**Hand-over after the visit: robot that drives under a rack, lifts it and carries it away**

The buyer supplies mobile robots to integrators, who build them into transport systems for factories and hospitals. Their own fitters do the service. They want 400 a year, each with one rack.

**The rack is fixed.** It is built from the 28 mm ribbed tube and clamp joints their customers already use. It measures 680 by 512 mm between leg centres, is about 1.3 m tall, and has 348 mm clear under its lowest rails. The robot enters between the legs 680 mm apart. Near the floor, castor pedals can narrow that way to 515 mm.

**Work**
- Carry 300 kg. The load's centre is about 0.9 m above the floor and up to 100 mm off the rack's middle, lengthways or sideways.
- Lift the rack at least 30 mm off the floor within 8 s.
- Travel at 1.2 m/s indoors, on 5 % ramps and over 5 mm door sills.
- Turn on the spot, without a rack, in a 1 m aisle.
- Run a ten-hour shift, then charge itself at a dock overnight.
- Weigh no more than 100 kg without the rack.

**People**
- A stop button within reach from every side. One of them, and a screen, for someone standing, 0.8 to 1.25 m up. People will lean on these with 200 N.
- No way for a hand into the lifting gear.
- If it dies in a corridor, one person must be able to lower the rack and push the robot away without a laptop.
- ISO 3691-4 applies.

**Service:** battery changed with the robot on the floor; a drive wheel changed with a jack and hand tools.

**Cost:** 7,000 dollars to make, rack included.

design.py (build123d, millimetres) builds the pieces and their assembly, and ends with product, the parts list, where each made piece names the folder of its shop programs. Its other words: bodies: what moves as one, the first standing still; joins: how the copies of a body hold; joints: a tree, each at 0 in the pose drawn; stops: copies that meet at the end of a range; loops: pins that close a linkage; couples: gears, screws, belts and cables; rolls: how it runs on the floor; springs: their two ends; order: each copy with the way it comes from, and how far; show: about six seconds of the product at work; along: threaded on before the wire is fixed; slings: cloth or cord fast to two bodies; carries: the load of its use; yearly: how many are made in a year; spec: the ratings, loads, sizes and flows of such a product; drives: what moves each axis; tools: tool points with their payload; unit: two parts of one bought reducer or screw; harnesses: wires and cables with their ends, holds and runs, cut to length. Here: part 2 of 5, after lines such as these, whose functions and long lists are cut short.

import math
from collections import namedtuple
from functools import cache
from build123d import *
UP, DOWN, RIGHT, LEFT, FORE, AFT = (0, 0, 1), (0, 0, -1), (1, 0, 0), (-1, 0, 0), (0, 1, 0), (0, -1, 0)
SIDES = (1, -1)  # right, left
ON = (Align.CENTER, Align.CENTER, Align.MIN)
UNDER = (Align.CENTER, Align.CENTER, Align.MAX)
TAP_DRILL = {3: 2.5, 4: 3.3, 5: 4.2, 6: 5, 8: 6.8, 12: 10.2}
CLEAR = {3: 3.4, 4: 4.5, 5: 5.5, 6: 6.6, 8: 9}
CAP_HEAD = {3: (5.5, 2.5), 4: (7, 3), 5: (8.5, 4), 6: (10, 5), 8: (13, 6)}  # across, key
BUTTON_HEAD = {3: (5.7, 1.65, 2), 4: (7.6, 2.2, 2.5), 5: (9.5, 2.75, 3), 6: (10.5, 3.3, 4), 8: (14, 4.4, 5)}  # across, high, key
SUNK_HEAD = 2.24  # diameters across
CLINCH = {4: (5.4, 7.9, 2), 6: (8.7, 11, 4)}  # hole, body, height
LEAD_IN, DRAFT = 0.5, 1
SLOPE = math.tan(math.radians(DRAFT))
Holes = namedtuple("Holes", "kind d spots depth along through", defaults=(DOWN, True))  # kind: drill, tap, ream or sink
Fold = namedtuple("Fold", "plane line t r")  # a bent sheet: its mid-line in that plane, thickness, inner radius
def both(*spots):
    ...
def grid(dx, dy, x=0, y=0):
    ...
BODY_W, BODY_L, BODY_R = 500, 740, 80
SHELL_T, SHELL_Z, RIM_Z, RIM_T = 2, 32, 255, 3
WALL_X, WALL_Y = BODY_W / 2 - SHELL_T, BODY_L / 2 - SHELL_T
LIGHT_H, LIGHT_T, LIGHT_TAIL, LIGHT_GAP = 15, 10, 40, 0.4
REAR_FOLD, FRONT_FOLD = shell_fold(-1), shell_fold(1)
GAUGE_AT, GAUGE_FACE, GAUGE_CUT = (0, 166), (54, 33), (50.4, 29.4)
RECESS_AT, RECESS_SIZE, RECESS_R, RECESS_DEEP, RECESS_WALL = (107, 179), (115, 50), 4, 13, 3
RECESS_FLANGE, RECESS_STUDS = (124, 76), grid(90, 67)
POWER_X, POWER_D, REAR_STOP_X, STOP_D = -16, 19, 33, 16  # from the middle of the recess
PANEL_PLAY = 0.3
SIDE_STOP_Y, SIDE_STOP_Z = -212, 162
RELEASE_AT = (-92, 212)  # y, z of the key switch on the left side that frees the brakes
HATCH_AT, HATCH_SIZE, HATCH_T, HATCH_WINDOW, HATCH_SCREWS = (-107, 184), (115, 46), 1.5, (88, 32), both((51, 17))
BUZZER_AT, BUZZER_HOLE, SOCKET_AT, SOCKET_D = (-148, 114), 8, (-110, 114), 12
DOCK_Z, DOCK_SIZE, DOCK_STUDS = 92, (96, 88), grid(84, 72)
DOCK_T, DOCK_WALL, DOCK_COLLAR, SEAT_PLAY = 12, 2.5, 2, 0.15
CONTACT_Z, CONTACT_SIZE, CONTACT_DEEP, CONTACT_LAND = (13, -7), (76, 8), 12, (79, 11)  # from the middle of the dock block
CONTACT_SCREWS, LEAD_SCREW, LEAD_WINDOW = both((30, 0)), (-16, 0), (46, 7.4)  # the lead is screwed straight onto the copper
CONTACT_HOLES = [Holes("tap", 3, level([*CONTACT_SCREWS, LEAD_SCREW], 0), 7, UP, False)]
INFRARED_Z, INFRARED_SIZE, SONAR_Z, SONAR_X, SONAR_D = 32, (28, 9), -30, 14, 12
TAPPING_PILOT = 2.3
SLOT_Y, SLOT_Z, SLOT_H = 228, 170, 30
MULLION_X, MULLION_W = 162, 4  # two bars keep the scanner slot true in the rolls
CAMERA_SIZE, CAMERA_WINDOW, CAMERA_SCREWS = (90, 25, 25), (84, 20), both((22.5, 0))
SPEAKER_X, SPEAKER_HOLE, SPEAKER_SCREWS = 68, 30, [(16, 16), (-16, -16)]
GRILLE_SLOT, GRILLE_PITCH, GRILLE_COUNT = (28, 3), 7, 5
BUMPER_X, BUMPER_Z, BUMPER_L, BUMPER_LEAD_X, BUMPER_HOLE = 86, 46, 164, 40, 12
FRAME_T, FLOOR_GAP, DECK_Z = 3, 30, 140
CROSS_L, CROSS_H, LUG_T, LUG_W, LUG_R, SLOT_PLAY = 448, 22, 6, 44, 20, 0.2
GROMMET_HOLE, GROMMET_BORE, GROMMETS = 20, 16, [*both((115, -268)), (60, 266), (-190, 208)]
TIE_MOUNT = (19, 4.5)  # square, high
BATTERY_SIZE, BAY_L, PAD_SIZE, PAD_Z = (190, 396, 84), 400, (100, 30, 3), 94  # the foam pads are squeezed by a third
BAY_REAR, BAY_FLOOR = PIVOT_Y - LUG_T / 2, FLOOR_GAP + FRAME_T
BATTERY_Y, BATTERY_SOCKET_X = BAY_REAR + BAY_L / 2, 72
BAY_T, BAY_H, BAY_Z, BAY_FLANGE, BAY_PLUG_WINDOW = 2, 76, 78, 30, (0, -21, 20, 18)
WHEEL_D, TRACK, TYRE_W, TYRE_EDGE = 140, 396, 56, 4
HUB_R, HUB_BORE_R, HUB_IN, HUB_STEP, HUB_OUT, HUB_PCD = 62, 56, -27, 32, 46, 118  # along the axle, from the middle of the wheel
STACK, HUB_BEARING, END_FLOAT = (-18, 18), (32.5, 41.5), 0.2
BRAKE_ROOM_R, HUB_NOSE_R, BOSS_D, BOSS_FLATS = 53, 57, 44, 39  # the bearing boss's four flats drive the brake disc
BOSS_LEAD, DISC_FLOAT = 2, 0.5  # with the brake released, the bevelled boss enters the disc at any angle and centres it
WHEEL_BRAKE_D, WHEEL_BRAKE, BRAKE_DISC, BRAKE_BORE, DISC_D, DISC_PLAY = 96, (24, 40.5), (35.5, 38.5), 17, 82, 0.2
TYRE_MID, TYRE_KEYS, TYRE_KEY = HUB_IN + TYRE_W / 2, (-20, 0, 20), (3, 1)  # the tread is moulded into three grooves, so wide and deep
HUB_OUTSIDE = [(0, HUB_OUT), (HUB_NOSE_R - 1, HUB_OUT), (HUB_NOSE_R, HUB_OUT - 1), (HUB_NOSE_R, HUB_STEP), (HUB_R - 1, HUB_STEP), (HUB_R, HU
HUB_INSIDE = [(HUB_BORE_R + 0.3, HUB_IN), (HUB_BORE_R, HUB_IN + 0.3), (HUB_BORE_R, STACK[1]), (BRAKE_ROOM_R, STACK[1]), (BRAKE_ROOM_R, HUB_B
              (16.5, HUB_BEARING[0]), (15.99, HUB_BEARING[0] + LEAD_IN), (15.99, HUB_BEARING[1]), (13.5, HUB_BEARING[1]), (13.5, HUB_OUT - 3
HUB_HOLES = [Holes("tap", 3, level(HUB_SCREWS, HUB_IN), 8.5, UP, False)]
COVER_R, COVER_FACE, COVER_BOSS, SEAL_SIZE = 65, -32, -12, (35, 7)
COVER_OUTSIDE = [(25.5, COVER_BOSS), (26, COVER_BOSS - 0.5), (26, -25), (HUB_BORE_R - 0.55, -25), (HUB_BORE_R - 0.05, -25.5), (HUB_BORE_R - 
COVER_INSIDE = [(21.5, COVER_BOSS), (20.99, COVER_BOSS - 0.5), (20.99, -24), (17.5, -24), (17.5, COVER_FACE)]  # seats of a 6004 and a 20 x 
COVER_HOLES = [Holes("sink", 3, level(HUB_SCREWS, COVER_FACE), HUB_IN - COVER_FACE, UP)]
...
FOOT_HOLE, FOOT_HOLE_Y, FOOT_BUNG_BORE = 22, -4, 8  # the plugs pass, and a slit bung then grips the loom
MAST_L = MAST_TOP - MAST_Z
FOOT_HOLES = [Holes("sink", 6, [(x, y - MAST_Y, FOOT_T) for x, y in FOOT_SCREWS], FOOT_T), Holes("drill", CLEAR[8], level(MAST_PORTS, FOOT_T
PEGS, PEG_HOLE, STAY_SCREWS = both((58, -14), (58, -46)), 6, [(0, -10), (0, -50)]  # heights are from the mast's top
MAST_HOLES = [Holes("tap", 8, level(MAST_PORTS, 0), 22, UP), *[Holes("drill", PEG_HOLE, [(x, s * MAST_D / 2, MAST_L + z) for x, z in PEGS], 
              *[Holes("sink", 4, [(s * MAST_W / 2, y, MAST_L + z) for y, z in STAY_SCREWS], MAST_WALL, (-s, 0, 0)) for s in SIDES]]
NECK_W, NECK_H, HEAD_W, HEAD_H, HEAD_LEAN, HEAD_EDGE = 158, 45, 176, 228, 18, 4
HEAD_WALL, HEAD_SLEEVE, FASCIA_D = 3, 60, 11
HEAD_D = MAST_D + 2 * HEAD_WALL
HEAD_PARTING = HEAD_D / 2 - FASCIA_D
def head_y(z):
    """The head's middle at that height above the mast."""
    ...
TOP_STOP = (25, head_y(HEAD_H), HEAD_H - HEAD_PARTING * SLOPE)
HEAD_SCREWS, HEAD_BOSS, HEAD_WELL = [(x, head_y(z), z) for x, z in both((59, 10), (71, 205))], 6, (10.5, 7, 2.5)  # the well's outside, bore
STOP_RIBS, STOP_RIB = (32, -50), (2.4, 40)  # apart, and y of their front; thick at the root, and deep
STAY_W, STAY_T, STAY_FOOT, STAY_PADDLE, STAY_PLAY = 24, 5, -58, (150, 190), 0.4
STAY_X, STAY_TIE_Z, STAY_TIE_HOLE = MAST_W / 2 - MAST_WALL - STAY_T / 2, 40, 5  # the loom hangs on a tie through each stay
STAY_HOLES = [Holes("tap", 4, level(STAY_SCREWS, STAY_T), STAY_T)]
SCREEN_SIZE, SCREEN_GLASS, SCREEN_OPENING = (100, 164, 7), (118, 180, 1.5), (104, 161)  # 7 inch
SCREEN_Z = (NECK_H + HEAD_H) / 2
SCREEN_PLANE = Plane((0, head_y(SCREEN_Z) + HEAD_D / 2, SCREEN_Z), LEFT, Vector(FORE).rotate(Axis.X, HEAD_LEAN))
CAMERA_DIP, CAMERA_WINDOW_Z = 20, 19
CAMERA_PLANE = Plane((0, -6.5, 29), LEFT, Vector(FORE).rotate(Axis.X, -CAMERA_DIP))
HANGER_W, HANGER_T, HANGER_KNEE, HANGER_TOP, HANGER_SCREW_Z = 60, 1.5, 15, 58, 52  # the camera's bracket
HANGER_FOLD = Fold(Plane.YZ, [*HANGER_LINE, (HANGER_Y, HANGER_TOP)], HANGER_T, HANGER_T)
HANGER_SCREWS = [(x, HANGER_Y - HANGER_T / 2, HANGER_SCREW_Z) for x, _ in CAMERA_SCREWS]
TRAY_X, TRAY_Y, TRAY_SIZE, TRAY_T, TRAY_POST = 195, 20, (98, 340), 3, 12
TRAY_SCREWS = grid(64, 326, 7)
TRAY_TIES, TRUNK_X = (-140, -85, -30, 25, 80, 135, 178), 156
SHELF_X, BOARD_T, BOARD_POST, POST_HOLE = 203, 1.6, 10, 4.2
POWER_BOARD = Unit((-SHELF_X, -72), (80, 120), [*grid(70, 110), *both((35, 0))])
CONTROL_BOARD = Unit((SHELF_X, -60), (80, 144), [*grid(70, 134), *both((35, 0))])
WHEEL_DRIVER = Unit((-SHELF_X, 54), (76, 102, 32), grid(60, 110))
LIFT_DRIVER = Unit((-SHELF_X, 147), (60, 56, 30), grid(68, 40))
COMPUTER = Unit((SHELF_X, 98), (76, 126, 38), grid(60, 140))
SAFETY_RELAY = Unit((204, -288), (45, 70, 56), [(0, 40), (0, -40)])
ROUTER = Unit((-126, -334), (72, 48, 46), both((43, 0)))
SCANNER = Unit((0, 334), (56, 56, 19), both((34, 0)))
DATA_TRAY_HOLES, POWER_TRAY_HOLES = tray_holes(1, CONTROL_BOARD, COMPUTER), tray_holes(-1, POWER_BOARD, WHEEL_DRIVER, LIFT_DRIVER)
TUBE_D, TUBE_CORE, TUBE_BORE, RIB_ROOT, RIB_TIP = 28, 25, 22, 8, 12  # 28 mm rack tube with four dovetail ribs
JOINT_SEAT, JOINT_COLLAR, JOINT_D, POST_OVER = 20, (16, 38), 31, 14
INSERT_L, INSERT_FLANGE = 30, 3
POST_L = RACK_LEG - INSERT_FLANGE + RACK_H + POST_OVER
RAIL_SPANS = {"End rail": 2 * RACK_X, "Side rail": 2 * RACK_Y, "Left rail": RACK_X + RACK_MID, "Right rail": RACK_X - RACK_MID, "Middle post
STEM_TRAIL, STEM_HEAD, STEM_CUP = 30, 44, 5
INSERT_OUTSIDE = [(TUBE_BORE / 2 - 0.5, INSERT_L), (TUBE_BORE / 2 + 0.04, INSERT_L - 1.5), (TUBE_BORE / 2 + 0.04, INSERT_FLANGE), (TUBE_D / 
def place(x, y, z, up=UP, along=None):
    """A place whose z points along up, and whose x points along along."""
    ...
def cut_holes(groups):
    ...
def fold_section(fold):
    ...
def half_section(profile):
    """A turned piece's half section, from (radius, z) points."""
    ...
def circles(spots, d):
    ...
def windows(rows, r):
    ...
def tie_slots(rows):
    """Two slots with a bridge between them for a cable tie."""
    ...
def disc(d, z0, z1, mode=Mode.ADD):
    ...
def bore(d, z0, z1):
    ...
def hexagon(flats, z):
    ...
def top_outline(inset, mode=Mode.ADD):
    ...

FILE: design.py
# Shells

def light_notches():
    with BuildSketch(Plane.XY.offset(RIM_Z - SHELL_Z)) as notches:
        with GridLocations(BODY_W, BODY_L, 2, 2):
            Rectangle(*[2 * (BODY_R + LIGHT_TAIL + LIGHT_GAP)] * 2)
    return notches.sketch


def make_rear_shell():
    with BuildPart() as shell:
        extrude(fold_section(REAR_FOLD), amount=RIM_Z - SHELL_Z, dir=UP)
        extrude(light_notches(), amount=-LIGHT_H - LIGHT_GAP, mode=Mode.SUBTRACT)
        with BuildSketch(Plane((0, -WALL_Y, -SHELL_Z), RIGHT, AFT)):
            with Locations(GAUGE_AT):
                Rectangle(*GAUGE_CUT)
            with Locations(RECESS_AT):
                RectangleRounded(*RECESS_SIZE, RECESS_R)
                with Locations(*RECESS_STUDS):
                    Circle(1.5)
            with Locations(HATCH_AT):
                RectangleRounded(*HATCH_WINDOW, 4)
                with Locations(*HATCH_SCREWS):
                    Circle(CLINCH[4][0] / 2)
            with Locations(BUZZER_AT):
                Circle(BUZZER_HOLE / 2)
            with Locations(SOCKET_AT):
                Circle((SOCKET_D + PANEL_PLAY) / 2)
            with Locations((0, DOCK_Z)):
                with Locations(*[(0, z) for z in CONTACT_Z]):
                    Rectangle(*[v + 2 * PANEL_PLAY for v in CONTACT_LAND])
                with Locations((0, INFRARED_Z)):
                    SlotOverall(*[v + 2 * PANEL_PLAY for v in INFRARED_SIZE])
                with Locations(*both((SONAR_X, SONAR_Z))):
                    Circle(SONAR_D / 2 + PANEL_PLAY)
                with Locations(*DOCK_STUDS):
                    Circle(1.5)
        extrude(amount=SHELL_T, mode=Mode.SUBTRACT)
    return shell.part


def make_front_shell():
    with BuildPart() as shell:
        extrude(fold_section(FRONT_FOLD), amount=RIM_Z - SHELL_Z, dir=UP)
        extrude(light_notches(), amount=-LIGHT_H - LIGHT_GAP, mode=Mode.SUBTRACT)
        with BuildSketch(Plane((0, 0, -SHELL_Z), FORE, RIGHT)):
            with Locations((BODY_L / 2, SLOT_Z)):  # scanner slot
                RectangleRounded(BODY_L - 2 * SLOT_Y, SLOT_H, 10)
            with Locations(*SEAM_SPOTS):
                Circle(CLEAR[4] / 2)
            with Locations((SIDE_STOP_Y, SIDE_STOP_Z)):
                Circle((STOP_D + PANEL_PLAY) / 2)
        extrude(amount=BODY_W / 2, both=True, mode=Mode.SUBTRACT)
        with BuildSketch(Plane((0, 0, -SHELL_Z), FORE, RIGHT)), Locations(RELEASE_AT):
            Circle((STOP_D + PANEL_PLAY) / 2)
        extrude(amount=-BODY_W / 2, mode=Mode.SUBTRACT)
        with BuildSketch(Plane((0, BODY_L / 2, -SHELL_Z), RIGHT, AFT)):  # camera window, speaker grille and bumper leads
            with Locations((0, BAY_Z)):
                SlotOverall(*CAMERA_WINDOW)
            with Locations((SPEAKER_X, BAY_Z)), GridLocations(0, GRILLE_PITCH, 1, GRILLE_COUNT):
                SlotOverall(*GRILLE_SLOT)
            with Locations(*both((BUMPER_X + BUMPER_LEAD_X, BUMPER_Z))):
                Circle(BUMPER_HOLE / 2)
        extrude(amount=SHELL_T, mode=Mode.SUBTRACT)
        with Locations(*both((MULLION_X, WALL_Y + SHELL_T / 2, SLOT_Z - SHELL_Z))):
            Box(MULLION_W, SHELL_T, SLOT_H)
    return shell.part


def make_rim():
    with BuildPart() as rim:
        with BuildSketch():
            RectangleRounded(BODY_W, BODY_L, BODY_R)
            with Locations((0, TOP_Y)):
                top_outline(CUFF_W, Mode.SUBTRACT)
            windows([(0, WALL_Y, MAST_W + 2, 2 * MAST_D + 2)], MAST_R + 1)
            circles([p for p in RIM_FIXINGS + RIM_SCREWS if p not in RIM_NUTS], CLEAR[4])
            circles(RIM_NUTS, CLINCH[4][0])
        extrude(amount=RIM_T)
    return rim.part


def make_cleat():
    with BuildPart() as cleat:
        extrude(fold_section(CLEAT_FOLD), amount=CLEAT_L / 2, both=True)
        with Locations((CLEAT_HOLE, 0, 0)):
            Hole(CLINCH[4][0] / 2)
    return cleat.part


def make_seam_strip():
    with BuildPart() as strip:
        with BuildSketch():
            RectangleRounded(*SEAM_STRIP, 3)
            circles([(SEAM_HOLE, 0)], CLINCH[4][0])
        extrude(amount=SHELL_T)
    return strip.part


def make_breaker_bracket():
    with BuildPart() as bracket:
        extrude(fold_section(BREAKER_FOLD), amount=BREAKER_BRACKET_W / 2, both=True)
        with BuildSketch(), Locations((0, BREAKER_OUT)):
            RectangleRounded(*BREAKER_WINDOW, 1)
            with Locations(*BREAKER_SCREWS):
                Circle(CLEAR[3] / 2)
        extrude(amount=SHELL_T, mode=Mode.SUBTRACT)
    return bracket.part


def make_hatch():
    with BuildPart() as hatch:
        with BuildSketch():
            RectangleRounded(*HATCH_SIZE, RECESS_R)
            circles(HATCH_SCREWS, CLEAR[4])
        extrude(amount=HATCH_T)
    return hatch.part


def corner_band(r, t, tail):
    """A band of thickness t inside radius r, round one corner of the body."""
    mid = r - t / 2
    return fold_section(Fold(Plane.XY, [(mid, -tail), (mid, mid), (-tail, mid)], t, r - t))


def make_light_guide():
    with BuildPart() as guide:
        extrude(corner_band(BODY_R, LIGHT_T, LIGHT_TAIL), amount=LIGHT_H, dir=UP)
    return guide.part


def make_switch_recess():
    with BuildPart() as recess:
        with BuildSketch():
            RectangleRounded(*RECESS_FLANGE, RECESS_R)
            circles(RECESS_STUDS, CLEAR[3])
        extrude(amount=-RECESS_WALL)
        with BuildSketch():
            RectangleRounded(*[v + 2 * RECESS_WALL for v in RECESS_SIZE], RECESS_R + RECESS_WALL)
        extrude(amount=-RECESS_DEEP - RECESS_WALL, taper=DRAFT)
        fillet(recess.edges().group_by(Axis.Z)[0], RECESS_WALL + 1)
        with BuildSketch():
            RectangleRounded(*RECESS_SIZE, RECESS_R)
        extrude(amount=-RECESS_DEEP, taper=DRAFT, mode=Mode.SUBTRACT)
        fillet(recess.edges().filter_by_position(Axis.Z, -RECESS_DEEP - 0.1, -RECESS_DEEP + 0.1), 1)
        for x, d in ((POWER_X, POWER_D), (REAR_STOP_X, STOP_D)):
            with Locations((x, 0)):
                Hole((d + PANEL_PLAY) / 2)
    return recess.part


def make_dock_block():
    """Insulates the charging contacts from the shell, and holds the docking sensors."""
    def seats(grow, contacts=True, sensors=True):
        if contacts:
            with Locations(*[(0, z) for z in CONTACT_Z]):
                RectangleRounded(*[v + 2 * grow for v in CONTACT_SIZE], grow + 0.3)
        if sensors:
            with Locations((0, INFRARED_Z)):
                SlotOverall(*[v + 2 * grow for v in INFRARED_SIZE])
            with Locations(*both((SONAR_X, SONAR_Z))):
                Circle(SONAR_D / 2 + grow)

    with BuildPart() as block:
        with BuildSketch():
            RectangleRounded(*DOCK_SIZE, 5)
            circles(DOCK_STUDS, CLEAR[3])
        extrude(amount=-DOCK_WALL)
        with BuildSketch(Plane.XY.offset(-DOCK_T)):
            seats(DOCK_COLLAR)
        extrude(amount=DOCK_T - DOCK_WALL, taper=-DRAFT)
        with Locations(*[(0, z) for z in CONTACT_Z]):
            Box(*CONTACT_LAND, SHELL_T, align=ON)
        with BuildSketch(Plane.XY.offset(DOCK_WALL - DOCK_T)):
            seats(SEAT_PLAY, sensors=False)
        with BuildSketch(Plane.XY.offset(-DOCK_T)):
            seats(SEAT_PLAY, contacts=False)
        extrude(amount=DOCK_T + SHELL_T, taper=-DRAFT, mode=Mode.SUBTRACT)
        with Locations(*[(0, z) for z in CONTACT_Z]), Locations(*CONTACT_SCREWS):
            Hole(CLEAR[3] / 2)
        with BuildSketch(Plane.XY.offset(-DOCK_T)), Locations(*[(0, z) for z in CONTACT_Z]):
            RectangleRounded(*LEAD_WINDOW, 1)
        extrude(amount=DOCK_WALL, mode=Mode.SUBTRACT)
    return block.part


def make_charging_contact():
    with BuildPart() as contact:
        Box(*CONTACT_SIZE, CONTACT_DEEP, align=ON)
        cut_holes(CONTACT_HOLES)
    return contact.part


# Drive wheels and rockers

def make_rocker():
    with BuildPart() as rocker:
        with BuildSketch() as outline:
            Polygon(*ROCKER_OUTLINE, align=None)
            with Locations(ROCKER_NOSE):
                Circle(ROCKER_NOSE_R)
            fillet([v for v in outline.vertices() if v.Y < ROCKER_NOSE[1] - 1], 8)
            windows([ROCKER_WINDOW], 10)
            circles([ROCKER_NOSE], CUP_D + CUP_PLAY)
        extrude(amount=ROCKER_T)
        cut_holes(ROCKER_HOLES)
    return rocker.part


def make_rocker_spring():
    with BuildPart() as spring:
        Cylinder(SPRING_D / 2, SPRING_FITTED, align=ON)
        Hole(SPRING_D / 2 - SPRING_WIRE)
    return spring.part


def make_spring_cup():
    """Hangs in the rocker by its flange. A shallow pocket centres the spring, which has room to lean above it."""
    with BuildPart() as cup:
        revolve(half_section([(0, -CUP_FLOOR), *CUP_OUTSIDE, *CUP_INSIDE, (0, 0)]))
        Hole(CUP_HOLE / 2)
    return cup.part


def make_spring_seat():
    """Located by its pilot, and stitch-welded under the deck."""
    with BuildPart() as seat:
        revolve(half_section([(0, SPRING_SEAT_END), *SPIGOT_OUTSIDE, *PILOT_OUTSIDE[::-1], (0, SPRING_PILOT[1])]))
        cut_holes([DRAW_HOLE])
    return seat.part


def make_pivot_block():
    with BuildPart() as block:
        Box(ROCKER_W, BLOCK_W, BLOCK_H)
        cut_holes(BLOCK_HOLES)
        cut_holes([Holes("ream", BUSH_OD, [(-ROCKER_W / 2, 0, 0)], LEAD_IN, RIGHT)])  # lead-in for the second bush
    return block.part


def clamp_half(height, holes):
    with BuildPart() as half:
        Box(*CLAMP_SIZE, height, align=UNDER)
        Box(CLAMP_SIZE[0], *CLAMP_GROOVE, align=UNDER, mode=Mode.SUBTRACT)
        cut_holes(holes)
    return half.part


def make_axle_clamp():
    return clamp_half(CLAMP_H, CLAMP_HOLES)


def make_clamp_cap():
    return clamp_half(CAP_H, CAP_HOLES)


def key_place(key):
    return place(0, -key.floor, key.z, AFT, UP)


def make_axle():
    with BuildPart() as axle:
        revolve(half_section([(0, AXLE_OUTSIDE[0][1]), *AXLE_OUTSIDE, (0, AXLE_END)]))
        cut_holes([Holes("drill", AXLE_BORE, [(0, 0, AXLE_END)], AXLE_BORE_L, UP, False)])
        with Locations(*[(0, s * (AXLE_FLATS + AXLE_D) / 2, AXLE_END) for s in SIDES]):
            Box(AXLE_D, AXLE_D, AXLE_FLAT_L, align=ON, mode=Mode.SUBTRACT)
        with BuildSketch(Plane((0, 0, STATOR_MID), UP, FORE)):  # the leads pass from the stator into the bore
            SlotOverall(*LEAD_SLOT)
        extrude(amount=AXLE_D, mode=Mode.SUBTRACT)
        for key in (STATOR_KEY, BRAKE_KEY):
            with BuildSketch(key_place(key)):
                SlotOverall(*key.size)
            extrude(amount=AXLE_D, mode=Mode.SUBTRACT)
    return axle.part


def boss_outline(play=0):
    with BuildSketch() as outline:
        Circle((BOSS_D + play) / 2)
        Rectangle(BOSS_FLATS + play, BOSS_FLATS + play, mode=Mode.INTERSECT)
    return outline.sketch


def tyre_keys():
    with BuildSketch(Plane.XZ) as keys, Locations(*[(HUB_R, z) for z in TYRE_KEYS]):
        Rectangle(*TYRE_KEY[::-1], align=(Align.MAX, Align.CENTER))
    return keys.sketch


def make_hub():
    with BuildPart() as hub:
        revolve(half_section(HUB_OUTSIDE + HUB_INSIDE))
        revolve(tyre_keys().moved(Pos(0, 0, TYRE_MID)), mode=Mode.SUBTRACT)
        with BuildSketch(Plane.XY.offset(HUB_BEARING[0])):  # room for the brake
            Circle(BRAKE_ROOM_R)
            add(boss_outline(), mode=Mode.SUBTRACT)
        extrude(amount=HUB_BEARING[1] - HUB_BEARING[0], mode=Mode.SUBTRACT)
        chamfer(hub.faces().filter_by(Plane.XY).sort_by_distance((BOSS_FLATS / 2, 0, HUB_BEARING[0]))[0].outer_wire().edges(), BOSS_LEAD)
        cut_holes(HUB_HOLES)
    return hub.part


def make_hub_cover():
    with BuildPart() as cover:
        revolve(half_section(COVER_OUTSIDE + COVER_INSIDE[::-1]))
        chamfer(cover.edges().filter_by(GeomType.CIRCLE).group_by(Axis.Z)[0].sort_by(SortBy.RADIUS)[0], LEAD_IN)
        cut_holes(COVER_HOLES)
    return cover.part


def make_tyre():
    with BuildPart() as tyre:
        Cylinder(WHEEL_D / 2, TYRE_W)
        fillet(tyre.edges().filter_by(GeomType.CIRCLE), TYRE_EDGE)
        Hole(HUB_R)
        revolve(tyre_keys())
    return tyre.part


def pin_end(z):
    """The outline of a pin from its circlip groove at z to its end."""
    r, end = PIN_D / 2, z + GROOVE_W + PIN_LAND
    return [(r, z), (GROOVE_D / 2, z), (GROOVE_D / 2, z + GROOVE_W), (r, z + GROOVE_W), (r, end - LEAD_IN), (r - LEAD_IN, end), (0, end)]

GRIPS = {"Rocker pin": LUG_SPAN + 2 * (LUG_T + END_PLAY), "Clevis pin": CLEVIS_W + 2 * END_PLAY, "Centre shaft": 2 * (OUTER_X + END_PLAY) + ARM_T,
         "Roller shaft": 2 * (HIGH_ROLLER_X + END_PLAY) + ROLLER_W}  # between the circlips


def grooved_pin(grip):
    end = pin_end(grip / 2)
    with BuildPart() as pin:
        revolve(half_section(end + [(r, -z) for r, z in end[::-1]]))
    return pin.part


def make_rocker_pin():
    return grooved_pin(GRIPS["Rocker pin"])


# Lift

def make_clevis_pin():
    return grooved_pin(GRIPS["Clevis pin"])


def make_centre_shaft():
    return grooved_pin(GRIPS["Centre shaft"])


def make_roller_shaft():
    return grooved_pin(GRIPS["Roller shaft"])


def make_trunnion():
    with BuildPart() as pin:
        revolve(half_section([*pin_end(0), (0, -TRUNNION_GRIP), (PIN_D / 2 - LEAD_IN, -TRUNNION_GRIP), (PIN_D / 2, LEAD_IN - TRUNNION_GRIP)]))
        with BuildSketch(Plane.XZ), Locations((DOG_GROOVE[0] / 2, DOG_Z)):
            Rectangle(PIN_D, DOG_GROOVE[1], align=(Align.MIN, Align.CENTER))
        revolve(axis=Axis.Z, mode=Mode.SUBTRACT)
    return pin.part


def dowel_slot():
    with BuildSketch() as slot, Locations(DOWELS[1]):
        SlotOverall(*DOWEL_SLOT)
    return slot.sketch


def make_lift_base():
    with BuildPart() as base:
        with BuildSketch():
            with Locations((0, sum(BASE_Y) / 2)):
                RectangleRounded(2 * BASE_X, BASE_Y[1] - BASE_Y[0], 6)
            windows(BASE_WINDOWS, 5)
        extrude(amount=BASE_T)
        extrude(dowel_slot(), amount=BASE_T, mode=Mode.SUBTRACT)
        chamfer(base.edges(Select.LAST).group_by(Axis.Z)[-1], LEAD_IN)
        cut_holes(BASE_HOLES)
    return base.part


def make_arm():
    with BuildPart() as arm:
        with BuildSketch():
            SlotCenterToCenter(ARM_L, ARM_W)
            circles([(TIE_AT, 0)], TIE_VENT)  # vents and drains the welded tie
        extrude(amount=ARM_T)
        cut_holes(ARM_HOLES)
    return arm.part


def make_inner_tie():
    with BuildPart() as tie:
        Cylinder(TIE_D / 2, 2 * INNER_X - ARM_T)
        Hole(TIE_D / 2 - TIE_WALL)
    return tie.part


def make_outer_tie():
    with BuildPart() as tie:
        with BuildSketch():
            RectangleRounded(*BOX_TIE_SECTION, BOX_TIE_R)
            offset(amount=-TIE_WALL, mode=Mode.SUBTRACT)
        extrude(amount=OUTER_X - ARM_T / 2, both=True)
    return tie.part


def clevis_outline():
    with BuildSketch() as outline:
        Circle(CLEVIS_L / 2)
        Rectangle(CLEVIS_L, PIN_H, align=(Align.CENTER, Align.MAX))
    return outline.sketch


def make_clevis():
    with BuildPart() as clevis:
        extrude(clevis_outline(), amount=CLEVIS_W / 2, both=True)
        with Locations((0, CLEVIS_FLOOR, 0)):
            Box(CLEVIS_L, 2 * PIN_H, CLEVIS_SLOT, mode=Mode.SUBTRACT)
        cut_holes(CLEVIS_HOLES)
    return clevis.part


def track_outline():
    with BuildSketch() as outline:
        Rectangle(TRACK_L, 2 * PIN_H)
        fillet(outline.vertices().group_by(Axis.Y)[-1], PIN_H)
    return outline.sketch


def track_slot():
    with BuildSketch() as slot, Locations((0, TRACK_RISE)):
        SlotOverall(*TRACK_SLOT)
    return slot.sketch


def make_track():
    """The ends of its slot are the lift's steel stops."""
    with BuildPart() as track:
        extrude(track_outline(), amount=TRACK_W / 2, both=True)
        extrude(track_slot(), amount=TRACK_W / 2, both=True, mode=Mode.SUBTRACT)
        cut_holes(TRACK_HOLES)
    return track.part


def make_roller():
    with BuildPart() as roller:
        Cylinder(ROLLER_D / 2, ROLLER_W)
        Hole(ROLLER_BORE / 2)
        chamfer(roller.edges().filter_by(GeomType.CIRCLE), LEAD_IN)
    return roller.part


def crossbar_outline():
    quarter = [(BAR_X, BAR_END), (BAR_SHOULDER[1], BAR_END), (BAR_SHOULDER[0], BAR_MID)]
    upper = quarter + [(-x, y) for x, y in quarter[::-1]]
    with BuildSketch() as outline:
        Polygon(*upper, *[(-x, -y) for x, y in upper], align=None)
        fillet(outline.vertices().filter_by(lambda v: abs(v.X) < BAR_X - 1), BAR_BLEND)
    return outline.sketch


def make_crossbar():
    with BuildPart() as bar:
        extrude(crossbar_outline(), amount=BAR_T / 2, both=True)
        cut_holes([Holes("ream", NUT_D, [(0, 0, BAR_T / 2)], BAR_T), *BAR_HOLES])
    return bar.part


def thrust_outline():
    with BuildSketch() as outline:
        Rectangle(THRUST_W, PIN_H, align=(Align.CENTER, Align.MAX))
        Rectangle(THRUST_TOP_W, 2 * PIN_H)
        fillet(outline.vertices().filter_by(lambda v: abs(v.Y) < 1 and abs(v.X) < THRUST_W / 2 - 1), BAR_BLEND)
        fillet(outline.vertices().group_by(Axis.Y)[-1], 4)
    return outline.sketch


def make_thrust_block():
    with BuildPart() as block:
        extrude(thrust_outline(), amount=-THRUST_T)
        Hole(THRUST_CLEAR / 2)
        cut_holes([Holes("ream", THRUST_BORE, [(0, 0, 0)], THRUST_SEAT), *THRUST_HOLES])
    return block.part


def make_bearing_retainer():
    with BuildPart() as retainer:
        with BuildSketch():
            RectangleRounded(*RETAINER_SIZE, 4)
            circles([(0, 0)], THRUST_CLEAR)
            circles(RETAINER_SCREWS, CLEAR[5])
        extrude(amount=RETAINER_T)
    return retainer.part


def make_stringer():
    with BuildPart() as stringer:
        Box(STRINGER_SECTION[0], STRINGER_L, STRINGER_SECTION[1], align=(Align.CENTER, Align.MAX, Align.CENTER))
        cut_holes(STRINGER_HOLES)
    return stringer.part


def bracket_outline():
    with BuildSketch() as outline:
        RectangleRounded(*BRACKET_SIZE, 3)
        with Locations(*both((BRACKET_SIZE[0] / 2, -BRACKET_SIZE[1] / 2))):  # reliefs over the edges of the base's window
            RectangleRounded(12, 14, 3.5, mode=Mode.SUBTRACT)
    return outline.sketch


def make_motor_bracket():
    with BuildPart() as bracket:
        extrude(bracket_outline(), amount=BRACKET_T)
        cut_holes([Holes("ream", PILOT_D, [(0, 0, 0)], BRACKET_T, UP), *BRACKET_HOLES])
    return bracket.part


def make_sensor_angle():
    with BuildPart() as angle:
        extrude(fold_section(ANGLE_FOLD), amount=ANGLE_W / 2, both=True)
        with Locations(*ANGLE_SCREWS):
            bore(CLEAR[3], 0, ANGLE_T)
        with Locations(place(0, 0, PIN_H, FORE)):
            bore(SENSOR_D + PANEL_PLAY, -ANGLE_T, ANGLE_T)
    return angle.part


def make_guide_column():
    with BuildPart() as column:
        Cylinder(COLUMN_D / 2, COLUMN_H, align=ON)
        chamfer(column.edges().filter_by(GeomType.CIRCLE), LEAD_IN)
        cut_holes([*COLUMN_HOLES, Holes("ream", BUSH_OD, [(0, 0, COLUMN_H)], GUIDE_BUSH_L)])
    return column.part


def make_guide_rod():
    with BuildPart() as rod:
        Cylinder(ROD_D / 2, ROD_L, align=UNDER)
        chamfer(rod.edges().filter_by(GeomType.CIRCLE), LEAD_IN)
        with GridLocations(ROD_FLATS + ROD_D, 0, 2, 1):  # spanner flats
            Box(ROD_D, ROD_D, ROD_FLAT_L, align=UNDER, mode=Mode.SUBTRACT)
        cut_holes(ROD_HOLES)
    return rod.part


def make_lift_top():
    """Holds the upper clevises, tracks and rods, so that the lift is aligned and run on the bench."""
    with BuildPart() as top:
        with BuildSketch():
            with Locations((0, sum(LIFT_TOP_Y) / 2)):
                RectangleRounded(2 * LIFT_TOP_X, LIFT_TOP_Y[1] - LIFT_TOP_Y[0], 4)
            windows(LIFT_TOP_WINDOWS, 6)
            circles(both((GUIDE_X, GUIDE_Y)), CLEAR[8])  # the rods find their bushes before their screws are tightened
        extrude(amount=LIFT_TOP_T)
        cut_holes(LIFT_TOP_HOLES)
    return top.part


# Platform

def make_platform():
    with BuildPart() as platform:
        with BuildSketch():
            top_outline(0)
            circles(both((GUIDE_X, GUIDE_Y - TOP_Y)), PILOT_HOLE)
        extrude(amount=TOP_T)
        cut_holes(TOP_HOLES)
    return platform.part


def flat_bar(length):
    with BuildPart() as bar:
        Box(length, *RIB_SECTION)
    return bar.part


def make_long_rib():
    return flat_bar(RIB_L)


def make_cross_rib():
    return flat_bar(2 * RIB_X - RIB_SECTION[0])


def make_mat():
    with BuildPart() as mat:
        with BuildSketch():
            top_outline(MAT_INSET)
            for d, points in MAT_HOLES:
                circles(points, d)
        extrude(amount=MAT_T)
    return mat.part


@cache
def pleated(wall):
    """The solid that the bellows' outside encloses; with a wall, the room in it."""
    lands = PLEAT_LANDS if wall else PLEAT_LANDS[::-1]
    folds = [(k * BELLOWS_H / (2 * PLEATS) + s * lands[k % 2] / 2, wall + (0 if k % 2 else PLEAT_DEEP)) for k in range(1, 2 * PLEATS) for s in (-1, 1)]
    with BuildPart() as solid:
        for z, inset in [(wall, PLEAT_DEEP), *folds, (BELLOWS_H - wall, PLEAT_DEEP)]:
            with BuildSketch(Plane.XY.offset(z)):
                top_outline(inset)
        loft(ruled=True)
    return solid.part


def cuff_openings(upper):
    with BuildSketch() as openings:
        top_outline(CUFF_W)
        for points, d in [(UPPER_CUFF_SCREWS, CLEAR[4]), (CUFF_SCREWS, DRIVER_HOLE)] if upper else [(CUFF_SCREWS, CLEAR[4])]:
            with Locations(*points):
                Circle(d / 2)
    return openings.sketch


def make_bellows():
    with BuildPart() as bellows:
        add(pleated(0))
        add(pleated(CLOTH_T), mode=Mode.SUBTRACT)
        extrude(cuff_openings(False), amount=CLOTH_T, mode=Mode.SUBTRACT)
        extrude(cuff_openings(True).moved(Pos(0, 0, BELLOWS_H)), amount=-CLOTH_T, mode=Mode.SUBTRACT)
    return bellows.part


def strip_outline():
    with BuildSketch() as outline:
        top_outline(STRIP_INSET - STRIP_W / 2)
        top_outline(STRIP_INSET + STRIP_W / 2, Mode.SUBTRACT)
        with Locations((STRIP_GAP, STRIP_GAP)):
            Rectangle(TOP_W, TOP_L, align=Align.MIN, mode=Mode.INTERSECT)
    return outline.sketch


def make_clamp_strip():
    with BuildPart() as strip:
        extrude(strip_outline(), amount=STRIP_T)
        with Locations(*STRIP_SCREWS):
            Hole(CLEAR[4] / 2)
    return strip.part


def make_nut_strip():
    with BuildPart() as strip:
        extrude(strip_outline(), amount=NUT_STRIP_T)
        cut_holes(NUT_STRIP_HOLES)
    return strip.part


# Mast

def mast_section():
    with BuildSketch() as section:
        RectangleRounded(MAST_W, MAST_D, MAST_R)
        RectangleRounded(MAST_W - 2 * MAST_WALL, MAST_D - 2 * MAST_WALL, MAST_R - MAST_WALL, mode=Mode.SUBTRACT)
        with Locations(*MAST_PORTS):
            Circle(PORT_BOSS / 2)
        with Locations(*[(x, y + math.copysign(PORT_BOSS / 4, y)) for x, y in MAST_PORTS]):
            Rectangle(PORT_BOSS, PORT_BOSS / 2)
        circles(MAST_PORTS, TAP_DRILL[8])
    return section.sketch


def make_mast():
    with BuildPart() as mast:
        extrude(mast_section(), amount=MAST_L)
        cut_holes(MAST_HOLES)
    return mast.part


def make_mast_foot():
    with BuildPart() as foot:
        with BuildSketch():
            with Locations((0, FOOT_Y - MAST_Y)):
                RectangleRounded(*FOOT_SIZE, 6)
            circles([(0, FOOT_HOLE_Y)], FOOT_HOLE)
        extrude(amount=FOOT_T)
        cut_holes(FOOT_HOLES)
    return foot.part


def head_form(way, wall=0):
    """The head's outside before its parting (way 1) or behind it (-1); with a wall, the room in it."""
    deep, top = HEAD_D / 2 - way * HEAD_PARTING - wall, HEAD_H - wall
    with BuildPart() as form:
        for wide, z, tilt in ((NECK_W, -HEAD_SLEEVE, way), (NECK_W, NECK_H, 0), (HEAD_W, top, -way)):
            x = wide / 2 - wall
            y = way * deep + head_y(z - abs(tilt) * deep * SLOPE) - head_y(z)
            with BuildSketch(Pos(0, head_y(z) + HEAD_PARTING, z) * Rot(tilt * DRAFT, 0, 0)) as section:
                with BuildLine():
                    Polyline((-x, 0), (x, 0), *both((x - deep * SLOPE, y * math.hypot(1, tilt * SLOPE))), close=True)
                make_face()
                fillet(section.vertices().sort_by(Axis.Y, reverse=way > 0)[:2], MAST_R - wall)
        loft(ruled=True)
        fillet(form.faces().sort_by(Axis.Z)[-1].edges().sort_by(SortBy.LENGTH)[:-1], HEAD_EDGE - wall)
    return form.part


def stubs(points, d, length, way, taper=0, mode=Mode.ADD):
    """Round bosses, pegs or holes that run along y from the points, and widen by the taper."""
    with Locations(*[place(*p, (0, way, 0)) for p in points]):
        if taper:
            Cone(d / 2, d / 2 + length * taper * SLOPE, length, align=ON, mode=mode)
        else:
            Cylinder(d / 2, length, align=ON, mode=mode)


def pegs(way):
    """They stand in the mast's holes."""
    stubs([(x, way * (MAST_D / 2 + 1), z) for x, z in PEGS], PEG_HOLE - 0.4, HEAD_WALL + 1, -way)
    stubs([(x, way * MAST_D / 2, z) for x, z in PEGS], PEG_HOLE / 3, HEAD_WALL, -way, mode=Mode.SUBTRACT)


def make_head_back():
    with BuildPart() as shell:
        add(head_form(-1))
        add(head_form(-1, HEAD_WALL), mode=Mode.SUBTRACT)
        stubs([*HEAD_SCREWS, *HANGER_SCREWS], HEAD_BOSS, HEAD_D, -1, 0.6)
        with BuildSketch(Plane.XY.offset(HEAD_H)):  # ribs take the blow on the stop button
            with Locations((TOP_STOP[0], STOP_RIBS[1])), GridLocations(STOP_RIBS[0], 0, 2, 1):
                Trapezoid(*STOP_RIB, 90 - 0.6 * DRAFT, align=(Align.CENTER, Align.MAX))
        extrude(amount=NECK_H - HEAD_H)
        add(head_form(-1), mode=Mode.INTERSECT)
        stubs([*HEAD_SCREWS, *HANGER_SCREWS], TAPPING_PILOT + 0.1, 22, -1, -0.5, Mode.SUBTRACT)
        pegs(-1)
        with Locations(TOP_STOP):
            bore(STOP_D + PANEL_PLAY, -HEAD_WALL - 1, 1)
    return shell.part


def make_head_front():
    outside, inside, floor = HEAD_WELL
    with BuildPart() as shell:
        add(head_form(1))
        add(head_form(1, HEAD_WALL), mode=Mode.SUBTRACT)
        stubs(HEAD_SCREWS, outside, HEAD_D, 1, 1)
        split(bisect_by=SCREEN_PLANE, keep=Keep.BOTTOM)
        split(bisect_by=Plane.XZ.offset(-HEAD_D / 2))
        stubs([(x, y + floor, z) for x, y, z in HEAD_SCREWS], inside, HEAD_D, 1, 1, Mode.SUBTRACT)
        stubs(HEAD_SCREWS, CLEAR[3], floor, 1, mode=Mode.SUBTRACT)
        pegs(1)
        with BuildSketch(Plane.XZ):
            with Locations((0, SCREEN_Z)):
                RectangleRounded(*SCREEN_OPENING, 2)
            with Locations((0, CAMERA_WINDOW_Z)):
                SlotOverall(*CAMERA_WINDOW)
        extrude(amount=2 * HEAD_D, both=True, mode=Mode.SUBTRACT)
    return shell.part


def make_head_stay():
    """Two stand in the mast, and take a push or pull on the head off its shells."""
    edge = [(STAY_W / 2, STAY_FOOT), (STAY_W / 2, NECK_H), *[(MAST_D / 2 - STAY_PLAY, z) for z in STAY_PADDLE]]
    with BuildPart() as stay:
        with BuildSketch() as outline:
            Polygon(*[(head_y(z) + s * half, z) for s in SIDES for half, z in edge[::s]], align=None)
            fillet(outline.vertices(), 4)
            circles([(0, STAY_TIE_Z)], STAY_TIE_HOLE)
        extrude(amount=STAY_T)
        cut_holes(STAY_HOLES)
    return stay.part


def make_camera_bracket():
    with BuildPart() as bracket:
        extrude(fold_section(HANGER_FOLD), amount=HANGER_W / 2, both=True)
        with Locations(CAMERA_PLANE), Locations(*CAMERA_SCREWS):
            bore(CLEAR[3], -HANGER_T, 0)
        stubs(HANGER_SCREWS, CLEAR[3], HANGER_T, 1, mode=Mode.SUBTRACT)
    return bracket.part


# Trays and boards

def tray(side, holes):
    with BuildPart() as plate:
        with BuildSketch():
            RectangleRounded(*TRAY_SIZE, 5)
            circles([(side * x, y) for x, y in TRAY_SCREWS], CLEAR[4])
            tie_slots([(side * (TRUNK_X - TRAY_X), y - TRAY_Y, 90) for y in TRAY_TIES])
        extrude(amount=TRAY_T)
        cut_holes(holes)
    return plate.part


def make_data_tray():
    return tray(1, DATA_TRAY_HOLES)


def make_power_tray():
    return tray(-1, POWER_TRAY_HOLES)


def bare_board(unit):
    with BuildPart() as board:
        with BuildSketch():
            Rectangle(*unit.size)
            circles(unit.ears, 3.2)
        extrude(amount=BOARD_T)
    return board.part


def make_power_board():
    return bare_board(POWER_BOARD)


def make_control_board():
    return bare_board(CONTROL_BOARD)


# Rack

@cache
def tube_section():
    with BuildSketch() as section:
        with PolarLocations(0, 4):
            Polygon((TUBE_BORE / 2, -RIB_ROOT / 2), (TUBE_D / 2 + 1, -RIB_TIP / 2), (TUBE_D / 2 + 1, RIB_TIP / 2), (TUBE_BORE / 2, RIB_ROOT / 2), align=None)
        Circle(TUBE_D / 2, mode=Mode.INTERSECT)
        Circle(TUBE_CORE / 2)
        Circle(TUBE_BORE / 2, mode=Mode.SUBTRACT)
    return section.sketch


def rack_tube(length):
    with BuildPart() as tube:
        extrude(tube_section(), amount=length, dir=UP)
    return tube.part


def make_post():
    return rack_tube(POST_L)


def make_middle_post():
    return rack_tube(RAIL_SPANS["Middle post"] - 2 * JOINT_SEAT)


def make_end_rail():
    return rack_tube(RAIL_SPANS["End rail"] - 2 * JOINT_SEAT)


def make_side_rail():
    return rack_tube(RAIL_SPANS["Side rail"] - 2 * JOINT_SEAT)


def make_left_rail():
    return rack_tube(RAIL_SPANS["Left rail"] - 2 * JOINT_SEAT)


def make_right_rail():
    return rack_tube(RAIL_SPANS["Right rail"] - 2 * JOINT_SEAT)


def make_castor_insert():
    with BuildPart() as insert:
        revolve(half_section([(6, INSERT_L), *INSERT_OUTSIDE, (6, 0)]))  # tapped M12, and knurled to bite in the post
    return insert.part


# Standard parts

def shank(m, length):
    with BuildPart() as part:
        disc(m, -length, 0)
        chamfer(part.edges().sort_by(Axis.Z)[0], 0.1 * m)
    return part.part


@cache
def cap_screw(m, length):
    across, key = CAP_HEAD[m]
    with BuildPart() as screw:
        add(shank(m, length))
        disc(across, 0, m)
        extrude(hexagon(key, m), amount=-m / 2, mode=Mode.SUBTRACT)
    return screw.part


@cache
def button_screw(m, length):
    across, high, key = BUTTON_HEAD[m]
    with BuildPart() as screw:
        disc(across, 0, high)
        fillet(screw.edges().sort_by(Axis.Z)[-1], 0.8 * high)
        add(shank(m, length))
        extrude(hexagon(key, high), amount=-0.6 * high, mode=Mode.SUBTRACT)
    return screw.part


@cache
def sunk_screw(m, length):
    with BuildPart() as screw:
        add(shank(m, length))
        Cone(m / 2, SUNK_HEAD * m / 2, (SUNK_HEAD - 1) * m / 2, align=UNDER)
        extrude(hexagon(BUTTON_HEAD[m][2], 0), amount=-0.44 * m, mode=Mode.SUBTRACT)
    return screw.part


def set_screw(m, length):
    with BuildPart() as screw:
        add(shank(m, length - DOG_POINT[1]))
        disc(DOG_POINT[0], -length, 0)
        extrude(hexagon(m / 2, 0), amount=-m / 2, mode=Mode.SUBTRACT)
    return screw.part


@cache
def tapping_screw(length):
    with BuildPart() as screw:
        revolve(half_section([(0, 2.4), (1.8, 2.4), (2.75, 1.4), (2.75, 0), (1.45, 0), (1.45, 2.3 - length), (0.3, -length), (0, -length)]))
        with Locations((0, 0, 2.4)), PolarLocations(0, 2, angular_range=180):
            Box(3, 0.7, 1.3, align=UNDER, mode=Mode.SUBTRACT)
    return screw.part


@cache
def nut(m, flats, high):
    with BuildPart() as part:
        extrude(hexagon(flats, 0), amount=high)
        Hole(m / 2)
    return part.part


@cache
def sleeve(inside, outside, length):
    with BuildPart() as part:
        disc(outside, 0, length)
        if inside:
            Hole(inside / 2)
    return part.part


@cache
def clinch_nut(m):
    hole, body, high = CLINCH[m]
    with BuildPart() as part:
        disc(body, 0, high)
        disc(hole, -0.9, 0)
        Hole(m / 2)
    return part.part


def make_tray_post():
    with BuildPart() as post:
        extrude(hexagon(7, 0), amount=TRAY_POST)
        add(shank(4, 6))
        bore(4, TRAY_POST - 7, TRAY_POST)
    return post.part


def make_circlip():
    with BuildPart() as clip:
        with BuildSketch():
            with Locations((0, 0.5)):
                Circle(GROOVE_D / 2 + 1.7)
            with Locations(*both((3.4, -9.2))):
                Circle(1.9)
            circles(both((3.4, -9.2)), 1.7)
            circles([(0, 0)], GROOVE_D)
            Rectangle(3.3, GROOVE_D, align=(Align.CENTER, Align.MAX), mode=Mode.SUBTRACT)
        extrude(amount=1)
    return clip.part


def make_flanged_bush():
    with BuildPart() as bush:
        disc(BUSH_OD, -16, 0)
        disc(24, 0, 1)
        Hole(PIN_HOLE / 2)
    return bush.part


def make_grommet():
    hole, inside = GROMMET_HOLE / 2 - 0.1, GROMMET_BORE / 2
    with BuildPart() as grommet:
        revolve(half_section([(inside + 1, 2), (hole + 2, 2), (hole + 2, 0), (hole, 0), (hole, -FRAME_T - 0.1), (hole + 0.5, -FRAME_T - 0.1), (hole - 0.5, -7), (inside + 0.8, -7), (inside + 0.8, -1), (inside, 1)]))
        with PolarLocations(hole, 6):  # slits between its spring fingers
            Box(4, 1, 7, align=UNDER, mode=Mode.SUBTRACT)
    return grommet.part


def make_tie_mount():
    """The bundle runs along x."""
    side, high = TIE_MOUNT
    with BuildPart() as mount:
        Box(side, side, 1.2, align=ON)
        Box(10, 4, high, align=ON)
        with Locations((0, 0, 1.2)):
            Box(6, 4, 2, align=ON, mode=Mode.SUBTRACT)
    return mount.part


def make_shaft_seal():
    r, h, w = AXLE_D / 2, (SEAL_SIZE[0] - AXLE_D) / 2, SEAL_SIZE[1]
    case = [(0.93, 0), (1, 0.1), (1, 0.9), (0.93, 1), (0.76, 1), (0.72, 0.95), (0.72, 0.28)]
    lip = [(0.3, 0.28), (0.25, 0.42), (0.3, 0.56), (0.3, 0.76), (0.36, 0.8), (0.36, 0.88), (0.3, 0.95), (0.23, 0.95), (0, 0.72), (0.205, 0.28), (0.22, 0)]
    with BuildPart() as seal:
        with BuildSketch(Plane.XZ):
            with BuildLine():
                Polyline(*[(r + a * h, b * w) for a, b in case], *[(r + a * w, b * w) for a, b in lip], close=True)
            make_face()
            with Locations((r + 0.34 * w, 0.66 * w)):  # garter spring
                Circle(0.07 * w)
        revolve(axis=Axis.Z)
    return seal.part


def make_buffer():
    with BuildPart() as buffer:
        disc(BUFFER_SIZE[0], 0, BUFFER_SIZE[1])
        fillet(buffer.edges().sort_by(Axis.Z)[-1], 8)
        add(shank(6, 8))
    return buffer.part


def parallel_key(size):
    with BuildPart() as key:
        with BuildSketch():
            SlotOverall(*size)
        extrude(amount=size[1])
    return key.part

# Bought drive parts

def make_wheel_stator():
    with BuildPart() as stator:
        inner, outer = ([(11, hub), (17, hub), (17, web), (STATOR_YOKE_R, web), (STATOR_YOKE_R, stack), (49.5, stack)] for hub, web, stack in zip(STATOR_HUB, STATOR_WEB, STACK))
        revolve(half_section(inner + outer[::-1]))
        with Locations((0, 0, sum(STACK) / 2)), PolarLocations(41, 27):  # coils
            Box(12, 7, STACK[1] - STACK[0] + 10)
        with Locations((0, -11, STATOR_MID)):
            Box(STATOR_KEY.size[1], 4.6, 24, mode=Mode.SUBTRACT)
        for z, side in zip(STATOR_WEB, (UNDER, ON)):  # notches over the axle's slot: the leads are threaded after pressing
            with Locations((0, 14, z)):
                Box(LEAD_SLOT[1], 10, 12, align=side, mode=Mode.SUBTRACT)
    return stator.part


def make_wheel_brake():  # magnet, springs, armature and end plate are one piece here
    with BuildPart() as brake:
        disc(WHEEL_BRAKE_D, *WHEEL_BRAKE)
        chamfer(brake.edges().filter_by(GeomType.CIRCLE), LEAD_IN)
        disc(30, STATOR_HUB[1], WHEEL_BRAKE[0])
        bore(BOSS_D + 4, HUB_BEARING[0] - 1.5, WHEEL_BRAKE[1])
        bore(DISC_D + 2 * DISC_FLOAT, BRAKE_DISC[0] - DISC_PLAY, BRAKE_DISC[1] + DISC_PLAY)
        Hole(BRAKE_BORE / 2)
        with Locations((0, -BRAKE_BORE / 2, BRAKE_KEY.z)):
            Box(BRAKE_KEY.size[1], 4.6, 24, mode=Mode.SUBTRACT)
    return brake.part


def make_brake_disc():
    with BuildPart() as lining:
        with BuildSketch(Plane.XY.offset(BRAKE_DISC[0])):
            Circle(DISC_D / 2)
            add(boss_outline(DISC_PLAY), mode=Mode.SUBTRACT)
        extrude(amount=BRAKE_DISC[1] - BRAKE_DISC[0])
        chamfer(lining.faces().sort_by(Axis.Z)[-1].inner_wires()[0].edges(), LEAD_IN)
    return lining.part


def make_magnet_ring():
    with BuildPart() as rotor:
        disc(2 * HUB_BORE_R - 0.06, *STACK)
        Hole(52.5)
        with Locations((0, 0, STACK[0])), PolarLocations(51.5, 30):
            Box(3, 9, STACK[1] - STACK[0], align=ON)
    return rotor.part


def make_encoder_reader():
    with BuildPart() as reader, Locations((READER_R, 0, STATOR_WEB[0])):
        Box(*READER_SIZE, align=UNDER)
    return reader.part


def castor_fork(crown_z, crown_d, trail, pedal):
    """The wheel trails along +x."""
    axle_z, outside = CASTOR_D / 2 - CASTOR_H, CASTOR_HUB + 2 * CASTOR_T
    with BuildPart() as fork:
        with BuildSketch(Plane.XZ):
            Polygon((-16, crown_z), (trail - 9, axle_z - 4), (trail + 10, axle_z + 1), (16, crown_z), align=None)
            with Locations((trail, axle_z)):
                Circle(10.5)
        extrude(amount=outside / 2, both=True)
        with Locations(place(trail, 0, axle_z, FORE)):
            Cylinder(6.5, outside + 3)
        Box(2 * CASTOR_D, CASTOR_HUB, 2 * CASTOR_H, mode=Mode.SUBTRACT)
        with Locations(place(trail, 0, axle_z, FORE)):
            Cylinder(4, outside)
        disc(crown_d, crown_z - 6, crown_z)
        bore(12.2, crown_z - 6, crown_z)
        if pedal:
            extrude(fold_section(Fold(Plane.XZ, [(15, crown_z - 4), (45, crown_z - 12), (62, crown_z - 23), (82, crown_z - 23)], CASTOR_T, 4)), amount=12, both=True)
    return fork.part


def make_castor_plate():
    with BuildPart() as plate:
        with BuildSketch():
            RectangleRounded(*CASTOR_PLATE, 6)
            circles(grid(*CASTOR_BOLTS), 8.5)
        extrude(amount=-CASTOR_T)
        disc(46, -8, 0)
        disc(12, -14.4, 0)
        disc(17, -16.4, -14.4)
    return plate.part


def make_stem_head():
    with BuildPart() as head:
        disc(STEM_HEAD, -STEM_CUP, 0)
        fillet(head.edges().sort_by(Axis.Z)[-1], 2.5)
        disc(12, -STEM_CUP - 6.4, 25)
        disc(17, -STEM_CUP - 8.4, -STEM_CUP - 6.4)
    return head.part


@cache
def make_castor_wheel():
    with BuildPart() as wheel:
        Cylinder(CASTOR_D / 2, CASTOR_W)
        fillet(wheel.edges().filter_by(GeomType.CIRCLE), 5)
        Cylinder(27, CASTOR_W, mode=Mode.SUBTRACT)
        Cylinder(27, CASTOR_W - 6)
        Cylinder(9, CASTOR_HUB - 0.4)
        Hole(4.1)
    return wheel.part


def make_ball_screw():
    with BuildPart() as screw:
        disc(SCREW_D, 0, SCREW_L)
        disc(JOURNAL_D, -JOURNAL_L, 0)
        disc(DRIVE_END[0], -JOURNAL_L - DRIVE_END[1], 0)
        ends = screw.edges().filter_by(GeomType.CIRCLE).sort_by(Axis.Z)
        chamfer([ends[0], ends[-1]], LEAD_IN)
    return screw.part


def make_ball_nut():
    with BuildPart() as part:
        with BuildSketch():
            Circle(NUT_FLANGE / 2)
            Rectangle(NUT_FLANGE, NUT_FLATS, mode=Mode.INTERSECT)
            circles(NUT_SCREWS, CLEAR[6])
        extrude(amount=NUT_T)
        disc(NUT_D - 0.03, NUT_T - NUT_L, 0)
        chamfer(part.edges().sort_by(Axis.Z)[0], 0.8)
        Hole(SCREW_D / 2 + 0.04)
    return part.part


def make_lock_nut():
    with BuildPart() as part:
        add(sleeve(JOURNAL_D, 32, 6))
        chamfer(part.edges().group_by(Axis.Z)[0].sort_by(SortBy.RADIUS)[-1], 2.5)
        with PolarLocations(16, 4):
            Box(4, 4, 12, mode=Mode.SUBTRACT)
    return part.part


def make_coupling():  # its two hubs and the elastic spider between them are one piece here
    d, length = COUPLING_SIZE
    with BuildPart() as coupling:
        Cylinder(d / 2, length)
        bore(DRIVE_END[0], 0, length / 2)
        bore(REDUCER_SHAFT[0], -length / 2, 0)
        with Locations((d / 4, 0, 0)):
            Box(d / 2, 1.5, length, mode=Mode.SUBTRACT)
        with Locations(*[place(14, 0, z, FORE) for z in (-19, 19)]):  # clamping screws
            bore(9, 5, d)
            disc(5, -5, 5)
            disc(8.5, 5, 10)
    return coupling.part


def servo_square(z0, z1, notched=False):
    with BuildPart() as block:
        with BuildSketch(Plane.XY.offset(z0)):
            RectangleRounded(FLANGE, FLANGE, 4)
            if notched:
                with GridLocations(FLANGE, FLANGE, 2, 2):
                    RectangleRounded(21, 21, 5, mode=Mode.SUBTRACT)
        extrude(amount=z1 - z0)
    return block.part


def make_reducer():
    with BuildPart() as case:
        add(servo_square(-14, 0))
        add(servo_square(-REDUCER_L, 20 - REDUCER_L))
        disc(FLANGE - 1, -REDUCER_L, 0)
        disc(PILOT_D - 0.03, 0, 3)
        bore(17.1, -12, 3)
        bore(46, -42, -12)
        bore(24.1, -REDUCER_L, -42)
        bore(PILOT_D, -REDUCER_L, 3.5 - REDUCER_L)
        cut_holes([*REDUCER_HOLES, Holes("drill", 6, [HUB_SCREW_AT], FLANGE / 2, FORE)])
    return case.part


def make_reducer_output():
    with BuildPart() as carrier:
        disc(REDUCER_SHAFT[0], 0, REDUCER_SHAFT[1])
        disc(17, -13, 4)
        disc(45, -41.8, -12.2)
        bore(10.4, -42, -28)
    return carrier.part


def make_reducer_input():
    with BuildPart() as sun:
        disc(10, -43, -29)
        disc(24, 4 - REDUCER_L, -42.2)
        bore(14, -REDUCER_L, 26 - REDUCER_L)
        with Locations((7, 0, -REDUCER_L)):  # slit hub with its clamping screw
            Box(14, 1.5, 22, align=ON, mode=Mode.SUBTRACT)
        with Locations(place(*HUB_SCREW_AT, FORE)):
            disc(3, -3, 3)
    return sun.part


def make_lift_stator():
    with BuildPart() as case:
        add(servo_square(-8, 0))
        add(servo_square(-MOTOR_L, -8, notched=True))
        disc(PILOT_D - 0.03, 0, 3)
        bore(31, 10 - MOTOR_L, -12)
        Hole(7.05)
        with Locations(*FLANGE_SCREWS):
            Hole(CLEAR[5] / 2)
    return case.part


def make_lift_rotor():
    with BuildPart() as rotor:
        disc(14, -MOTOR_L - BRAKE_L - 8, 25)
        disc(30, 10.2 - MOTOR_L, -12.2)
        disc(42, -MOTOR_L - 9.8, -MOTOR_L - 6.2)  # brake disc
    return rotor.part


def make_lift_brake():
    with BuildPart() as brake:
        add(servo_square(-MOTOR_L - BRAKE_L, -MOTOR_L, notched=True))
        bore(44, -MOTOR_L - 10, -MOTOR_L - 6)
        bore(15, -MOTOR_L - BRAKE_L, -MOTOR_L)
    return brake.part


def make_lift_encoder():
    top = -MOTOR_L - BRAKE_L
    with BuildPart() as encoder:
        add(servo_square(top - ENCODER_L, top, notched=True))
        bore(15, top - 9, top)
    return encoder.part


def make_end_switch():
    with BuildPart() as switch:
        Cylinder(SENSOR_D / 2, SENSOR_L)
    return switch.part


# Bought electrics

def make_battery():
    tail, low = -BATTERY_SIZE[1] / 2, BAY_Z + BAY_PLUG_WINDOW[1] - BAY_FLOOR
    with BuildPart() as pack:
        Box(*BATTERY_SIZE, align=ON)
        fillet(pack.edges().filter_by(Axis.Y), 5)
        with Locations((BATTERY_SOCKET_X, tail, BAY_Z - BAY_FLOOR)):  # XT60 socket, let in flush
            Box(16, 16, 8.6, mode=Mode.SUBTRACT)
            stubs(both((3.6, 0.5, 0)), 3.5, 8, 1)
        with Locations((-BATTERY_SOCKET_X, tail, BAY_Z - BAY_FLOOR)):  # JST XH socket of its management board
            Box(8, 10, 6.2, mode=Mode.SUBTRACT)
        with BuildSketch(Plane.XZ.offset(-tail)), Locations((0, low)):  # undercut grip
            RectangleRounded(80, 22, 5)
        extrude(amount=20, dir=FORE, taper=-15, mode=Mode.SUBTRACT)
        with BuildSketch(place(0, -tail, low, FORE)):  # tapered peg
            RectangleRounded(*BAY_PLUG_WINDOW[2:], 4)
        extrude(amount=12, taper=12)
    return pack.part


def make_battery_pad():
    with BuildPart() as pad:
        Box(*PAD_SIZE, align=ON)
    return pad.part


Port = namedtuple("Port", "plug at out size")  # a socket on a case: its plug, its foot, the way it faces, its shroud
SOCKET_H = 3


def on_lid(unit, plug, x, y, size):
    return Port(plug, (x, y, unit.size[2]), UP, size)


def on_end(unit, plug, x, z, size, end=1):
    return Port(plug, (x, end * unit.size[1] / 2, z), (0, end, 0), size)


PORTS = {"Wheel driver": {"supply": on_lid(WHEEL_DRIVER, "XT60", -14, -30, (18, 11)), "bus": on_lid(WHEEL_DRIVER, "JST XH 5", 12, -40, (17, 8)), "next": on_lid(WHEEL_DRIVER, "JST XH 5", -16, 42, (17, 8)),
                          "left motor": on_lid(WHEEL_DRIVER, "MR30", 4, -12, (14, 8)), "left sensor": on_lid(WHEEL_DRIVER, "JST XH 10", 20, 2, (30, 8)),
                          "right motor": on_lid(WHEEL_DRIVER, "MR30", 4, 28, (14, 8)), "right sensor": on_lid(WHEEL_DRIVER, "JST XH 8", 20, 42, (25, 8)),
                          "chopper": on_lid(WHEEL_DRIVER, "XT30", -14, 14, (13, 8)), "speed": on_end(WHEEL_DRIVER, "JST XH 6", 15, 26, (20, 8), -1)},
         "Lift driver": {"supply": on_lid(LIFT_DRIVER, "XT30", -21, 6, (13, 8)), "bus": on_lid(LIFT_DRIVER, "JST XH 5", -6, -14, (17, 8)), "limits": on_end(LIFT_DRIVER, "JST XH 6", 10, 14, (20, 8)),
                         "motor": on_lid(LIFT_DRIVER, "MR30", 4, 6, (14, 8)), "sensor": on_lid(LIFT_DRIVER, "JST XH 10", 13, 20, (30, 8))},
         "Computer": {"link": on_end(COMPUTER, "JST XH 6", -8, 29, (20, 8), -1), "network": on_end(COMPUTER, "RJ45", 24, 29, (16, 15), -1),
                      "scanner": on_end(COMPUTER, "RJ45", -22, 13, (16, 15)), "lower": on_end(COMPUTER, "USB-C", -4, 12, (13, 7)), "audio": on_end(COMPUTER, "JST XH 2", 12, 12, (10, 8)),
                      "screen": on_end(COMPUTER, "USB-C", -22, 31, (13, 7)), "upper": on_end(COMPUTER, "USB-C", -4, 31, (13, 7))},
         "Safety relay": {"link": on_lid(SAFETY_RELAY, "pluggable 3.81 16", -11, 0, (12, 64)), "speed": on_lid(SAFETY_RELAY, "pluggable 3.81 10", 11, 0, (12, 41))},
         "Laser scanner": {"network": on_end(SCANNER, "M8 4", 8, 10, (11, 11), -1), "supply": on_end(SCANNER, "M8 8", -8, 10, (11, 11), -1)},
         "Router": {"network": Port("RJ45", (ROUTER.size[0] / 2, -6, 36), RIGHT, (16, 15)), "supply": Port("JST XH 2", (ROUTER.size[0] / 2, 14, 38), RIGHT, (10, 8))}}
